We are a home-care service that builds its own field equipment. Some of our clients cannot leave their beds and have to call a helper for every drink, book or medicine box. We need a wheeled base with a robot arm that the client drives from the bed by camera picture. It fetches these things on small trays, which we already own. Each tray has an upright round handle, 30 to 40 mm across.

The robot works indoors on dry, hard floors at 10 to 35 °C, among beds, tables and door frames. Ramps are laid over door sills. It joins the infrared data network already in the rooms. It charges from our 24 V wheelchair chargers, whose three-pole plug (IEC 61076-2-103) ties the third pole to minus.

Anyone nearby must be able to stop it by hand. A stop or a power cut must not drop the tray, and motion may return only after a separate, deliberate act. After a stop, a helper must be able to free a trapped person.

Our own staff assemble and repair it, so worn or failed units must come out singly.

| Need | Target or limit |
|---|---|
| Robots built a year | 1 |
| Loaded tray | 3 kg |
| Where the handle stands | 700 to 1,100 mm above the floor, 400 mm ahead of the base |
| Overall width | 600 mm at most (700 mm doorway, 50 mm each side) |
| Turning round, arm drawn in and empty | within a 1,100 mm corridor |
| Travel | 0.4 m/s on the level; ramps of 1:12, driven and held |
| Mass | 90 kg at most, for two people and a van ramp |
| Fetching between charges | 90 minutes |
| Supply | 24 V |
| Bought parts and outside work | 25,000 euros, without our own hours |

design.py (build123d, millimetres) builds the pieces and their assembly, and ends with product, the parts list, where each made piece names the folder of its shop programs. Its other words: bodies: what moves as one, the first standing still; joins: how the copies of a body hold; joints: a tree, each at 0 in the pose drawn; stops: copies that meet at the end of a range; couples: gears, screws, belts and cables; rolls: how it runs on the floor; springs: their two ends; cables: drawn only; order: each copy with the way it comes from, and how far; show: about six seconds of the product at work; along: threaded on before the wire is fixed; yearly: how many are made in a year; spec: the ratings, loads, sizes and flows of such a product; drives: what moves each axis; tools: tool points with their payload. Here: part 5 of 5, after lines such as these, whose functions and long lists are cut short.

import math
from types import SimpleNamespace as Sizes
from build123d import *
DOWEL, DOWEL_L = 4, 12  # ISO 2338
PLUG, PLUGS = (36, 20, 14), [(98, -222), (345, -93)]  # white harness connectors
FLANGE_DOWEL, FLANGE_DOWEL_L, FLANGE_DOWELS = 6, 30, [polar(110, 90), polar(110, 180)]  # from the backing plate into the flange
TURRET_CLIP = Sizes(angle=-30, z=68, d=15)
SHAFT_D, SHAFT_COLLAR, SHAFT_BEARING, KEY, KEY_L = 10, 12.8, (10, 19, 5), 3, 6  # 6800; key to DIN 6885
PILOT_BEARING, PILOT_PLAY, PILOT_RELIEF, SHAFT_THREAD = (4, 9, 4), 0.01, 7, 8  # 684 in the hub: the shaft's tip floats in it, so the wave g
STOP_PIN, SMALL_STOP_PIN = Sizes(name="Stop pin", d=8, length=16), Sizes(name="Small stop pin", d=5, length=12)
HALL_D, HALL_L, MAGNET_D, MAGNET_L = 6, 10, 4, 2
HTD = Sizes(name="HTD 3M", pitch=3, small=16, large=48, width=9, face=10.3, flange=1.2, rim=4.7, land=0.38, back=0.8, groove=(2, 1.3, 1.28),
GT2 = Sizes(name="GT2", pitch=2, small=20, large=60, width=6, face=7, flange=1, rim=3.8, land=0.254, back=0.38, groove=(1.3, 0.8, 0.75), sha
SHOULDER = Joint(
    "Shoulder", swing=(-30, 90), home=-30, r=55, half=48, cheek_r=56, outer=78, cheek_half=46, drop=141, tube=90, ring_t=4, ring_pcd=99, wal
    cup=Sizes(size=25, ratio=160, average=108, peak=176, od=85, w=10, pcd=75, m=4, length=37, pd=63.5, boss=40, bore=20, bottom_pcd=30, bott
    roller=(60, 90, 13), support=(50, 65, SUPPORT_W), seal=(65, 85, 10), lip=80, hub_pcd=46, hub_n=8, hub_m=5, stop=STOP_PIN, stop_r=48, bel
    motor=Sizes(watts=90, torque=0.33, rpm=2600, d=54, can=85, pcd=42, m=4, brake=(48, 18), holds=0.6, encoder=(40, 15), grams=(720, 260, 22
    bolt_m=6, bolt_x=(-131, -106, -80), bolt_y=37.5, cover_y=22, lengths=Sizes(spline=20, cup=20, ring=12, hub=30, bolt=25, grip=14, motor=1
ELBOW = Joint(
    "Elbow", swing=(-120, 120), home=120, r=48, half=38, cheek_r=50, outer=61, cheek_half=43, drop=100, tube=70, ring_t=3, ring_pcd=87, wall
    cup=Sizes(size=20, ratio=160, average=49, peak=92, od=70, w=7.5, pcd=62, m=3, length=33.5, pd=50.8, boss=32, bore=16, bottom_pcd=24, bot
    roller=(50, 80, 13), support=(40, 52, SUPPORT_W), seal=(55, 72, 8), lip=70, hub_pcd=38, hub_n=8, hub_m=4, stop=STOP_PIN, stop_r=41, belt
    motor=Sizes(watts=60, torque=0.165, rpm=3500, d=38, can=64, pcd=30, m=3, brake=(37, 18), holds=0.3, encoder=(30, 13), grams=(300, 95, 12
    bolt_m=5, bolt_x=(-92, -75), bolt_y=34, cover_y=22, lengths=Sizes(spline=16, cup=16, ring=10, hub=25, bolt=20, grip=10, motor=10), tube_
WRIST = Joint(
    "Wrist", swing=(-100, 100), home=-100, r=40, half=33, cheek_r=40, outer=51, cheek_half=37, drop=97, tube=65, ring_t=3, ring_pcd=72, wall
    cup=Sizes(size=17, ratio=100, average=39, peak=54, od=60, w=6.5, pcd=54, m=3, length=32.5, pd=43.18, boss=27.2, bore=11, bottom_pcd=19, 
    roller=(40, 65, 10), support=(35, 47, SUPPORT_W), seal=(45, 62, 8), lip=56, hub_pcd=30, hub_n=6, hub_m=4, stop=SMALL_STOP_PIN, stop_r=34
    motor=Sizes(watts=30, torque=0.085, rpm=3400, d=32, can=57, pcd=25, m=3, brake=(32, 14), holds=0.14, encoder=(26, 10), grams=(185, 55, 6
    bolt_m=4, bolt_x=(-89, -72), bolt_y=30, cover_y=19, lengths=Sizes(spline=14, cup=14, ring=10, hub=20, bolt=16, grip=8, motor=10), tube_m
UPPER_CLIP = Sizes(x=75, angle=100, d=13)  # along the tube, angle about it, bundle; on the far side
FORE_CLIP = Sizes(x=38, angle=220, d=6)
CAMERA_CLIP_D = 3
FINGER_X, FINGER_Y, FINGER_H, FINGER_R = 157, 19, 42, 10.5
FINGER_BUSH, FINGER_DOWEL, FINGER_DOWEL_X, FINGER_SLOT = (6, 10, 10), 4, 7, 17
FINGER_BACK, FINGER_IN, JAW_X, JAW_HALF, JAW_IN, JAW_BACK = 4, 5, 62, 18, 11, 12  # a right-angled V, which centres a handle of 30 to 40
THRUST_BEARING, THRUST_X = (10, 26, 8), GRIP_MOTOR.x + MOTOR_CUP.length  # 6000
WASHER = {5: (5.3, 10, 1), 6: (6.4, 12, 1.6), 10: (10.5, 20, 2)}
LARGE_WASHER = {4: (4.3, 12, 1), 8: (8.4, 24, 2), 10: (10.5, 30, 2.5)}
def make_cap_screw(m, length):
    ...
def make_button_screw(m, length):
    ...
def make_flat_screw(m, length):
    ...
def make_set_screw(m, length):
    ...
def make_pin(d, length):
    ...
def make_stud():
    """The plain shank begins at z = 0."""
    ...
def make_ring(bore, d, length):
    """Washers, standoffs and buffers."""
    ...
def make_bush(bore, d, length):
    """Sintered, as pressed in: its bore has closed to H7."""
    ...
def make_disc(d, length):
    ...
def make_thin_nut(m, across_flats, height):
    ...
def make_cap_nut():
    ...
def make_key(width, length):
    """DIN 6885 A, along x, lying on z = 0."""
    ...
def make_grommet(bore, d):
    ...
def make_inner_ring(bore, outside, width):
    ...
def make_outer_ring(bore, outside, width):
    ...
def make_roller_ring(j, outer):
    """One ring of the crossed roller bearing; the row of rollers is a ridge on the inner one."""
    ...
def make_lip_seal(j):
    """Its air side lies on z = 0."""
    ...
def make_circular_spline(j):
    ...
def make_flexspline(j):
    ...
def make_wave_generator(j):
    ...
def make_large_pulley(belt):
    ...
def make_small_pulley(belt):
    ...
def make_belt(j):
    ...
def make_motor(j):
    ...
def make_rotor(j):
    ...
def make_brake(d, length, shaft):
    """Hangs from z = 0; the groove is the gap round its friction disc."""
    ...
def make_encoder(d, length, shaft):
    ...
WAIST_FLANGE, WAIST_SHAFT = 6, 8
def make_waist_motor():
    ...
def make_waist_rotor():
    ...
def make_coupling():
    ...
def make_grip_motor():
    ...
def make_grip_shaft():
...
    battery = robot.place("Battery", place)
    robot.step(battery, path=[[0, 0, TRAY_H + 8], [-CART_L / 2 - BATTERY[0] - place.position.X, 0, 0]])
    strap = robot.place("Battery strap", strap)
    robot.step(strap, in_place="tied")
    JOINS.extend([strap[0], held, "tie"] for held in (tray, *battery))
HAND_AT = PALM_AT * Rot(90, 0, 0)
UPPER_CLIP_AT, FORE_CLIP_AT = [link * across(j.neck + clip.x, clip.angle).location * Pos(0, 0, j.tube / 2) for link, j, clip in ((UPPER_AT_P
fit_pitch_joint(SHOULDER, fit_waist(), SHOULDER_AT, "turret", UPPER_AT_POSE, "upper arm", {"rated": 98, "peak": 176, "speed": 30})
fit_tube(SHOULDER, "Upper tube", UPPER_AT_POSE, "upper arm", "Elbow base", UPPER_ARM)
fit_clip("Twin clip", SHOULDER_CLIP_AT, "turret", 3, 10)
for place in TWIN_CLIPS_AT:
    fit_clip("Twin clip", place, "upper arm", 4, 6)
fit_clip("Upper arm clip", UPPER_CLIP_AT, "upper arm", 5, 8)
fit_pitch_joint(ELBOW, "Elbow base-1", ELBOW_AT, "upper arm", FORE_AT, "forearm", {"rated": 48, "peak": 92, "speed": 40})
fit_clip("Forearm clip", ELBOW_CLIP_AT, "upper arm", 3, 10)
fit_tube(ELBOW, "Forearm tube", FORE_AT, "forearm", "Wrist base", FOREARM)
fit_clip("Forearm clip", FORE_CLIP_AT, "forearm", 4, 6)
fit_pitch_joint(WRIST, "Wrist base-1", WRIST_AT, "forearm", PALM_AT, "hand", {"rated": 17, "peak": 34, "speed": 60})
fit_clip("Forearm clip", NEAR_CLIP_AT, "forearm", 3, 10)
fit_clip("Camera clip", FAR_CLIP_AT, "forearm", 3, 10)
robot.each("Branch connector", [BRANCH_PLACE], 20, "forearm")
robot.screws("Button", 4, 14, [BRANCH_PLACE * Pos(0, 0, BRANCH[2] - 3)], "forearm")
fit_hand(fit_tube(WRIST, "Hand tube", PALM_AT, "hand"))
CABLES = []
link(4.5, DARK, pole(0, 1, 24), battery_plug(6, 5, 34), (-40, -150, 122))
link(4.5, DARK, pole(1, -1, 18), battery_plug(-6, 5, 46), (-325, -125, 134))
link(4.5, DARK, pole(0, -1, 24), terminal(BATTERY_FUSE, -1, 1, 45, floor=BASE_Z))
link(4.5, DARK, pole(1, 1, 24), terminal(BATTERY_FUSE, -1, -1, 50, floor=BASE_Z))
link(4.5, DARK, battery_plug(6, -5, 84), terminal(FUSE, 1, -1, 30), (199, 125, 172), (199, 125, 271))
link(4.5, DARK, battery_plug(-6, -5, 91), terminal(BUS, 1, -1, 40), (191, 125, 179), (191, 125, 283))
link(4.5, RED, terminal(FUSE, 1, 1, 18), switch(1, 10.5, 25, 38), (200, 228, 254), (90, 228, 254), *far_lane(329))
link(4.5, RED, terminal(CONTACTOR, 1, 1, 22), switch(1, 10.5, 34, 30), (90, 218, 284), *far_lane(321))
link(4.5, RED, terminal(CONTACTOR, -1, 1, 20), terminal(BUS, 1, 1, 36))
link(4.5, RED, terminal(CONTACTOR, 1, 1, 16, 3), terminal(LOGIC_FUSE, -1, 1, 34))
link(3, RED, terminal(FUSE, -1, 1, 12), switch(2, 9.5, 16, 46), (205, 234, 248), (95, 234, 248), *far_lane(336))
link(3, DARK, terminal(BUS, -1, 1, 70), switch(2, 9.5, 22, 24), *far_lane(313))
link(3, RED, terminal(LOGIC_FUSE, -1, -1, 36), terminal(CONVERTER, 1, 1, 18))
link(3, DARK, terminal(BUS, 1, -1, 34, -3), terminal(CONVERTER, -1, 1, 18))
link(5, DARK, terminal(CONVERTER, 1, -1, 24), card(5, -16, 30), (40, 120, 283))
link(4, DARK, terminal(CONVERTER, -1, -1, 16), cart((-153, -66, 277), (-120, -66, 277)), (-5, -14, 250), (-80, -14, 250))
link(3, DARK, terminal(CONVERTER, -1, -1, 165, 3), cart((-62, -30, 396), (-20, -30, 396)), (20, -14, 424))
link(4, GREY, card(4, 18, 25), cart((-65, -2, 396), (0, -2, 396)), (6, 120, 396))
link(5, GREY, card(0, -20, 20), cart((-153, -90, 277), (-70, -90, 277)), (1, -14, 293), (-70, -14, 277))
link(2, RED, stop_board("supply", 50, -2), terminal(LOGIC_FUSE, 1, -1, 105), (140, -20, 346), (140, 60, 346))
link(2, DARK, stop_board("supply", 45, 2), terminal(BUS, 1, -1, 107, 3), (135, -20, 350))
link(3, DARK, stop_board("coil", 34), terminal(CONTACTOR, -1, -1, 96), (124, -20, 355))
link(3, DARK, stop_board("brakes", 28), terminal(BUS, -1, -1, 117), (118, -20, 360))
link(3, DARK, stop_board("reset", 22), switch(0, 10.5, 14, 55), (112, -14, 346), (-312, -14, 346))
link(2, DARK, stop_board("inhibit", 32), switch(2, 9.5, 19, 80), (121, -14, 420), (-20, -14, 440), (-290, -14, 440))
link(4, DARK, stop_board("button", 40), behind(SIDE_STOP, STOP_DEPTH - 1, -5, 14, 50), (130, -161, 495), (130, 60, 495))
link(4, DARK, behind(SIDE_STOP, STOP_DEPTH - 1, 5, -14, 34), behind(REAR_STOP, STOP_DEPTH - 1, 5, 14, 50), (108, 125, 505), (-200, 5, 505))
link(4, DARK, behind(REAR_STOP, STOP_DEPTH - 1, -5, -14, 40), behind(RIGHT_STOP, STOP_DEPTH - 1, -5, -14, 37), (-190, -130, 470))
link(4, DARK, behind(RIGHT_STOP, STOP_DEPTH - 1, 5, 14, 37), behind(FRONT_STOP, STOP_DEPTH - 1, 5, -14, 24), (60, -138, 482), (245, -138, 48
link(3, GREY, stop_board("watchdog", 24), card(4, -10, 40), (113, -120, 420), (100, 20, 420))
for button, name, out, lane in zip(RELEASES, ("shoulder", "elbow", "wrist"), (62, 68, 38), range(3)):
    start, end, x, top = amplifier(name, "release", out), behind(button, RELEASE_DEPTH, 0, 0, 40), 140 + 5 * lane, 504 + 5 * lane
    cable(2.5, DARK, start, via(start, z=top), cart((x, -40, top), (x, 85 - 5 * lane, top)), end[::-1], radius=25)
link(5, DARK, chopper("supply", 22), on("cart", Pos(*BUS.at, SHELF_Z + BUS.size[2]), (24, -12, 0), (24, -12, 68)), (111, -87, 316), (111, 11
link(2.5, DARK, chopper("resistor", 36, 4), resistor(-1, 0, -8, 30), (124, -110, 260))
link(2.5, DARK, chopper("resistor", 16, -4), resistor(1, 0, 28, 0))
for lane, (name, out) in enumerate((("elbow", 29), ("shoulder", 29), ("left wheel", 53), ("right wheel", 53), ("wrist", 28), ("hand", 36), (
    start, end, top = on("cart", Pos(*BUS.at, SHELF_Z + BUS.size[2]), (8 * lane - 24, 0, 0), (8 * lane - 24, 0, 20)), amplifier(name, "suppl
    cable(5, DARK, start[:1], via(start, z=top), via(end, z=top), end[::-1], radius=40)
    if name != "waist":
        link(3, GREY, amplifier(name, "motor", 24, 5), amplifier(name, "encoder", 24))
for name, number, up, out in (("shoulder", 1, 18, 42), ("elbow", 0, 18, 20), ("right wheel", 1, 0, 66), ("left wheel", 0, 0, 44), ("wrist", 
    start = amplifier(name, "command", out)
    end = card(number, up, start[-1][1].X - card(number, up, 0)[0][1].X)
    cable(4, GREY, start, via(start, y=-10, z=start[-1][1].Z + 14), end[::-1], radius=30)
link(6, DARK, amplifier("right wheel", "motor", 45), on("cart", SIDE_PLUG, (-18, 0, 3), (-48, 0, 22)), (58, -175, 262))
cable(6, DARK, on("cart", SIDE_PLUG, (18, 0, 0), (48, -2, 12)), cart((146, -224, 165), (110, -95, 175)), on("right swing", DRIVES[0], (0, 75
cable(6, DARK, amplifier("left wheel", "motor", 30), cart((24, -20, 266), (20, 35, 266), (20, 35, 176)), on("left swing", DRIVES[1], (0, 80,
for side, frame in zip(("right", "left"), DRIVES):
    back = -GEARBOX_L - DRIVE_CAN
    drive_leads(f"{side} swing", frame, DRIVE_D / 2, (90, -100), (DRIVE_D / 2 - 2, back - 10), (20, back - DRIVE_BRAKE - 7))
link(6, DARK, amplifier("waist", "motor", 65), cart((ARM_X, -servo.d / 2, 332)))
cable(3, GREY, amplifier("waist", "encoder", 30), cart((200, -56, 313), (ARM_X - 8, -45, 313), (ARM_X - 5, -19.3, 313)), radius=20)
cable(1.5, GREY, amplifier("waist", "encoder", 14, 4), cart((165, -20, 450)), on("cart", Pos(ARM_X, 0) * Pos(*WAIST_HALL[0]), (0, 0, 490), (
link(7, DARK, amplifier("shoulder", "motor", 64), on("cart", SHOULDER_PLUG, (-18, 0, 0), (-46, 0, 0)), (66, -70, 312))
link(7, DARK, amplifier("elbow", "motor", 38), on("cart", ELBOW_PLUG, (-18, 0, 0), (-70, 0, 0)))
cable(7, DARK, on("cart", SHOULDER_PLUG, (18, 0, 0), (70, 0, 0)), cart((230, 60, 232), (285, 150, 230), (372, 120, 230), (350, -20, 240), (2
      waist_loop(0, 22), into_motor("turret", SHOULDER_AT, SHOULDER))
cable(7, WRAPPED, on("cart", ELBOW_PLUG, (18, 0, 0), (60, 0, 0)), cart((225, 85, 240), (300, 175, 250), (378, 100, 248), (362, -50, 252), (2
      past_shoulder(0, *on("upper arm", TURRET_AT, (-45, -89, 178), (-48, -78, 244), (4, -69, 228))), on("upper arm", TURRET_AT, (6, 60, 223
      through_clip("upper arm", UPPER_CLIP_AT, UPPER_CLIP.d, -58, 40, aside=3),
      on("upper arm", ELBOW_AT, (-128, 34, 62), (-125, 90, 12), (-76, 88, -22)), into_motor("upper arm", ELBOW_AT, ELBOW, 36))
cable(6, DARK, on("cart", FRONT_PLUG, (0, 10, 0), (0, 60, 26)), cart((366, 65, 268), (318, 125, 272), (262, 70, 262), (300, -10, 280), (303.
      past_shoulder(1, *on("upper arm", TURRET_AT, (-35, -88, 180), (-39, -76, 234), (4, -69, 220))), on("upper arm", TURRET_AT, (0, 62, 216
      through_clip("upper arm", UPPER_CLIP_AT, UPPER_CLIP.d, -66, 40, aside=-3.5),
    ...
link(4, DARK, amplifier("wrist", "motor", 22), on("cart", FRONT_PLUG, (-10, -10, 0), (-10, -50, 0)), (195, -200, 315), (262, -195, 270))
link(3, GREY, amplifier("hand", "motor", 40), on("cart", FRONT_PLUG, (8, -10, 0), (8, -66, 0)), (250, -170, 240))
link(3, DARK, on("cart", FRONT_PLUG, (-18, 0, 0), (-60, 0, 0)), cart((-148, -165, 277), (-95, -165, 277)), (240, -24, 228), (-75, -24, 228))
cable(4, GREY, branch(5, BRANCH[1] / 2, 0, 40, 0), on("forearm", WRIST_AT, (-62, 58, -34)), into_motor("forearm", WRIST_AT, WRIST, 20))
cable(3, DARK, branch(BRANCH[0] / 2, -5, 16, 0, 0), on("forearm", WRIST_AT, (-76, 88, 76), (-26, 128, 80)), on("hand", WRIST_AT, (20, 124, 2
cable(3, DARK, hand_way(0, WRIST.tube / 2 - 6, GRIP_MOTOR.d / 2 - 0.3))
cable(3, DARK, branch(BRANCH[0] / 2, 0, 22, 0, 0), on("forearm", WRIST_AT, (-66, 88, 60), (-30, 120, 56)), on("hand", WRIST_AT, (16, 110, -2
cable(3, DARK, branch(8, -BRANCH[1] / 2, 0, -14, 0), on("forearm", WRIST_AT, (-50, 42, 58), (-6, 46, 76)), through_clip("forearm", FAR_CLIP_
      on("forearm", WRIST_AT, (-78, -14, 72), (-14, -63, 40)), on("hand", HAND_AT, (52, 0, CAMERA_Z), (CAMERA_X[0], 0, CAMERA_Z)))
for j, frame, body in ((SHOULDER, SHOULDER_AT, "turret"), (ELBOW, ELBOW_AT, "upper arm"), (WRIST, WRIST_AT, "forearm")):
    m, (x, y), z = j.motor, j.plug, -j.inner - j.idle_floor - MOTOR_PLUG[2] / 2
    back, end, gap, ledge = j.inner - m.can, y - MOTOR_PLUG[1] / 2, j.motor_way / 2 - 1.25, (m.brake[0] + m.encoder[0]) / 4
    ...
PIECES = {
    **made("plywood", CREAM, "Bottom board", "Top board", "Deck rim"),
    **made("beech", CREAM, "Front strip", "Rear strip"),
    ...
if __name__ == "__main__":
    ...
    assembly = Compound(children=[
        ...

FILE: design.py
        *placed("Arm connector", make_connector(PLUG)),  # Arm connector
        *placed("Infrared modem", make_modem()),  # Infrared modem
        *placed("Stud", make_stud()),  # Stud
        *placed("Flange dowel", make_pin(FLANGE_DOWEL, FLANGE_DOWEL_L)),  # Flange dowel
        *placed("Washer M10", make_ring(*WASHER[10])),  # Washer M10
        *placed("Cap nut", make_cap_nut()),  # Cap nut
        *placed("Shoulder circular spline", make_circular_spline(SHOULDER)),  # Shoulder circular spline
        *placed("Dowel", make_pin(DOWEL, DOWEL_L)),  # Dowel
        *placed("Shoulder roller bearing outer ring", make_roller_ring(SHOULDER, outer=True)),  # Shoulder roller bearing outer ring
        *placed("Shoulder roller bearing inner ring", make_roller_ring(SHOULDER, outer=False)),  # Shoulder roller bearing inner ring
        *placed("Shoulder flexspline", make_flexspline(SHOULDER)),  # Shoulder flexspline
        *placed("Shoulder seal", make_lip_seal(SHOULDER)),  # Shoulder seal
        *placed("Hall switch", make_disc(HALL_D, HALL_L)),  # Hall switch
        *placed("Shaft bearing outer ring", make_outer_ring(*SHAFT_BEARING)),  # Shaft bearing outer ring
        *placed("Shaft bearing inner ring", make_inner_ring(*SHAFT_BEARING)),  # Shaft bearing inner ring
        *placed("Pilot bearing outer ring", make_outer_ring(*PILOT_BEARING)),  # Pilot bearing outer ring
        *placed("Pilot bearing inner ring", make_inner_ring(*PILOT_BEARING)),  # Pilot bearing inner ring
        *placed("Thin nut M8", make_thin_nut(SHAFT_THREAD, 13, 4)),  # Thin nut M8
        *placed("Shaft key", make_key(KEY, KEY_L)),  # Shaft key
        *placed("Shoulder wave generator", make_wave_generator(SHOULDER)),  # Shoulder wave generator
        *placed("Large washer M4", make_ring(*LARGE_WASHER[4])),  # Large washer M4
        *placed("Coupling", make_coupling()),  # Coupling
        *placed("Waist motor", make_waist_motor()),  # Waist motor
        *placed("Waist rotor", make_waist_rotor()),  # Waist rotor
        *placed("Waist encoder", make_encoder(*SHOULDER.motor.encoder, WAIST_SHAFT)),  # Waist encoder
        *placed("Magnet", make_disc(MAGNET_D, MAGNET_L)),  # Magnet
        *placed("Stop pin", make_pin(STOP_PIN.d, STOP_PIN.length)),  # Stop pin
        *placed("Shoulder support bearing outer ring", make_outer_ring(*SHOULDER.support)),  # Shoulder support bearing outer ring
        *placed("Shoulder support bearing inner ring", make_inner_ring(*SHOULDER.support)),  # Shoulder support bearing inner ring
        *placed("Shoulder motor", make_motor(SHOULDER)),  # Shoulder motor
        *placed("Shoulder rotor", make_rotor(SHOULDER)),  # Shoulder rotor
        *placed("Shoulder brake", make_brake(*SHOULDER.motor.brake, SHOULDER.belt.shaft)),  # Shoulder brake
        *placed("Shoulder encoder", make_encoder(*SHOULDER.motor.encoder, SHOULDER.belt.shaft)),  # Shoulder encoder
        *placed("Small HTD 3M pulley", make_small_pulley(HTD)),  # Small HTD 3M pulley
        *placed("Large HTD 3M pulley", make_large_pulley(HTD)),  # Large HTD 3M pulley
        *placed("Shoulder belt", make_belt(SHOULDER)),  # Shoulder belt
        *placed("Motor connector", make_motor_connector()),  # Motor connector
        *placed("Cable gland", make_cable_gland()),  # Cable gland
        *placed("Waist clip", make_clip(TURRET_CLIP.d)),  # Waist clip
        *placed("Upper arm clip", make_clip(UPPER_CLIP.d)),  # Upper arm clip
        *placed("Twin clip", make_twin_clip()),  # Twin clip
        *placed("Forearm clip", make_clip(FORE_CLIP.d)),  # Forearm clip
        *placed("Camera clip", make_clip(CAMERA_CLIP_D)),  # Camera clip
        *placed("Elbow circular spline", make_circular_spline(ELBOW)),  # Elbow circular spline
        *placed("Elbow roller bearing outer ring", make_roller_ring(ELBOW, outer=True)),  # Elbow roller bearing outer ring
        *placed("Elbow roller bearing inner ring", make_roller_ring(ELBOW, outer=False)),  # Elbow roller bearing inner ring
        *placed("Elbow flexspline", make_flexspline(ELBOW)),  # Elbow flexspline
        *placed("Elbow seal", make_lip_seal(ELBOW)),  # Elbow seal
        *placed("Elbow support bearing outer ring", make_outer_ring(*ELBOW.support)),  # Elbow support bearing outer ring
        *placed("Elbow support bearing inner ring", make_inner_ring(*ELBOW.support)),  # Elbow support bearing inner ring
        *placed("Elbow wave generator", make_wave_generator(ELBOW)),  # Elbow wave generator
        *placed("Elbow motor", make_motor(ELBOW)),  # Elbow motor
        *placed("Elbow rotor", make_rotor(ELBOW)),  # Elbow rotor
        *placed("Elbow brake", make_brake(*ELBOW.motor.brake, ELBOW.belt.shaft)),  # Elbow brake
        *placed("Elbow encoder", make_encoder(*ELBOW.motor.encoder, ELBOW.belt.shaft)),  # Elbow encoder
        *placed("Elbow belt", make_belt(ELBOW)),  # Elbow belt
        *placed("Small grommet", make_grommet(7.5, 11)),  # Small grommet
        *placed("Branch connector", make_branch_connector()),  # Branch connector
        *placed("Wrist circular spline", make_circular_spline(WRIST)),  # Wrist circular spline
        *placed("Wrist roller bearing outer ring", make_roller_ring(WRIST, outer=True)),  # Wrist roller bearing outer ring
        *placed("Wrist roller bearing inner ring", make_roller_ring(WRIST, outer=False)),  # Wrist roller bearing inner ring
        *placed("Wrist flexspline", make_flexspline(WRIST)),  # Wrist flexspline
        *placed("Wrist seal", make_lip_seal(WRIST)),  # Wrist seal
        *placed("Small stop pin", make_pin(SMALL_STOP_PIN.d, SMALL_STOP_PIN.length)),  # Small stop pin
        *placed("Wrist support bearing outer ring", make_outer_ring(*WRIST.support)),  # Wrist support bearing outer ring
        *placed("Wrist support bearing inner ring", make_inner_ring(*WRIST.support)),  # Wrist support bearing inner ring
        *placed("Wrist wave generator", make_wave_generator(WRIST)),  # Wrist wave generator
        *placed("Wrist motor", make_motor(WRIST)),  # Wrist motor
        *placed("Wrist rotor", make_rotor(WRIST)),  # Wrist rotor
        *placed("Wrist brake", make_brake(*WRIST.motor.brake, WRIST.belt.shaft)),  # Wrist brake
        *placed("Wrist encoder", make_encoder(*WRIST.motor.encoder, WRIST.belt.shaft)),  # Wrist encoder
        *placed("Small GT2 pulley", make_small_pulley(GT2)),  # Small GT2 pulley
        *placed("Large GT2 pulley", make_large_pulley(GT2)),  # Large GT2 pulley
        *placed("Wrist belt", make_belt(WRIST)),  # Wrist belt
        *placed("Finger bush", make_bush(*FINGER_BUSH)),  # Finger bush
        *placed("Grip motor", make_grip_motor()),  # Grip motor
        *placed("Grip motor shaft", make_grip_shaft()),  # Grip motor shaft
        *placed("Thrust bearing outer ring", make_outer_ring(*THRUST_BEARING)),  # Thrust bearing outer ring
        *placed("Thrust bearing inner ring", make_inner_ring(*THRUST_BEARING)),  # Thrust bearing inner ring
        *placed("Finger dowel", make_pin(FINGER_DOWEL, FINGER_H - 2)),  # Finger dowel
        *placed("Camera", make_camera()),  # Camera
        *placed("Camera plug", make_camera_plug()),  # Camera plug
        *placed("Camera boot", make_camera_boot()),  # Camera boot
        *placed("Hand plug", make_hand_plug()),  # Hand plug
        *placed("Button screw M10x40", make_button_screw(10, 40)),  # Button screw M10x40
        *placed("Button screw M3x10", make_button_screw(3, 10)),  # Button screw M3x10
        *placed("Button screw M3x8", make_button_screw(3, 8)),  # Button screw M3x8
        *placed("Button screw M4x10", make_button_screw(4, 10)),  # Button screw M4x10
        *placed("Button screw M4x12", make_button_screw(4, 12)),  # Button screw M4x12
        *placed("Button screw M4x14", make_button_screw(4, 14)),  # Button screw M4x14
        *placed("Button screw M4x6", make_button_screw(4, 6)),  # Button screw M4x6
        *placed("Button screw M4x8", make_button_screw(4, 8)),  # Button screw M4x8
        *placed("Button screw M5x10", make_button_screw(5, 10)),  # Button screw M5x10
        *placed("Button screw M5x12", make_button_screw(5, 12)),  # Button screw M5x12
        *placed("Button screw M5x8", make_button_screw(5, 8)),  # Button screw M5x8
        *placed("Button screw M6x16", make_button_screw(6, 16)),  # Button screw M6x16
        *placed("Button screw M8x16", make_button_screw(8, 16)),  # Button screw M8x16
        *placed("Cap screw M3x10", make_cap_screw(3, 10)),  # Cap screw M3x10
        *placed("Cap screw M3x14", make_cap_screw(3, 14)),  # Cap screw M3x14
        *placed("Cap screw M3x16", make_cap_screw(3, 16)),  # Cap screw M3x16
        *placed("Cap screw M4x16", make_cap_screw(4, 16)),  # Cap screw M4x16
        *placed("Cap screw M4x20", make_cap_screw(4, 20)),  # Cap screw M4x20
        *placed("Cap screw M4x25", make_cap_screw(4, 25)),  # Cap screw M4x25
        *placed("Cap screw M5x10", make_cap_screw(5, 10)),  # Cap screw M5x10
        *placed("Cap screw M5x12", make_cap_screw(5, 12)),  # Cap screw M5x12
        *placed("Cap screw M5x14", make_cap_screw(5, 14)),  # Cap screw M5x14
        *placed("Cap screw M5x16", make_cap_screw(5, 16)),  # Cap screw M5x16
        *placed("Cap screw M5x20", make_cap_screw(5, 20)),  # Cap screw M5x20
        *placed("Cap screw M5x30", make_cap_screw(5, 30)),  # Cap screw M5x30
        *placed("Cap screw M5x40", make_cap_screw(5, 40)),  # Cap screw M5x40
        *placed("Cap screw M6x12", make_cap_screw(6, 12)),  # Cap screw M6x12
        *placed("Cap screw M6x16", make_cap_screw(6, 16)),  # Cap screw M6x16
        *placed("Cap screw M6x20", make_cap_screw(6, 20)),  # Cap screw M6x20
        *placed("Cap screw M6x25", make_cap_screw(6, 25)),  # Cap screw M6x25
        *placed("Cap screw M8x30", make_cap_screw(8, 30)),  # Cap screw M8x30
        *placed("Countersunk screw M3x10", make_flat_screw(3, 10)),  # Countersunk screw M3x10
        *placed("Countersunk screw M3x12", make_flat_screw(3, 12)),  # Countersunk screw M3x12
        *placed("Countersunk screw M3x8", make_flat_screw(3, 8)),  # Countersunk screw M3x8
        *placed("Countersunk screw M4x12", make_flat_screw(4, 12)),  # Countersunk screw M4x12
        *placed("Countersunk screw M4x20", make_flat_screw(4, 20)),  # Countersunk screw M4x20
        *placed("Countersunk screw M5x10", make_flat_screw(5, 10)),  # Countersunk screw M5x10
        *placed("Set screw M3x4", make_set_screw(3, 4)),  # Set screw M3x4
        *placed("Set screw M3x5", make_set_screw(3, 5)),  # Set screw M3x5
        *placed("Set screw M3x6", make_set_screw(3, 6)),  # Set screw M3x6
        *placed("Set screw M4x6", make_set_screw(4, 6)),  # Set screw M4x6
    ])

product = {
    "name": "Fetching robot",
    "yearly": 1,
    "pieces": PIECES,
    "bodies": BODIES,
    "joins": JOINS,
    "joints": JOINT_LIST,
    "stops": STOPS,
    "couples": COUPLES,
    "springs": SPRINGS,
    "rolls": {"along": [1, 0, 0], "wheels": TYRES},
    "drives": DRIVE_LIST,
    "tools": [{"on": "Hand body-1", "at": spot(HAND_AT, FINGER_X + JAW_X, 0, 0), "payload_kg": 3}],
    "cables": CABLES,
    "order": GROUPS + robot.steps,
    "show": [
        {"move": {"roll": 250, "grip": 1700}, "seconds": 1.2},
        {"move": {"shoulder": 55, "elbow": 10, "wrist": -65}, "seconds": 1.4},
        {"move": {"grip": 400}, "seconds": 0.6},
        {"move": {"shoulder": -10, "elbow": -10, "wrist": 20}, "seconds": 1.2},
        {"move": {"waist": -90, "roll": 0}, "seconds": 1.3},
        {"move": {"shoulder": 30, "elbow": -20, "wrist": -10}, "seconds": 1},
    ],
    "spec": {"grams": 70000, "size": [None, 599, None], "volts": 24},
}
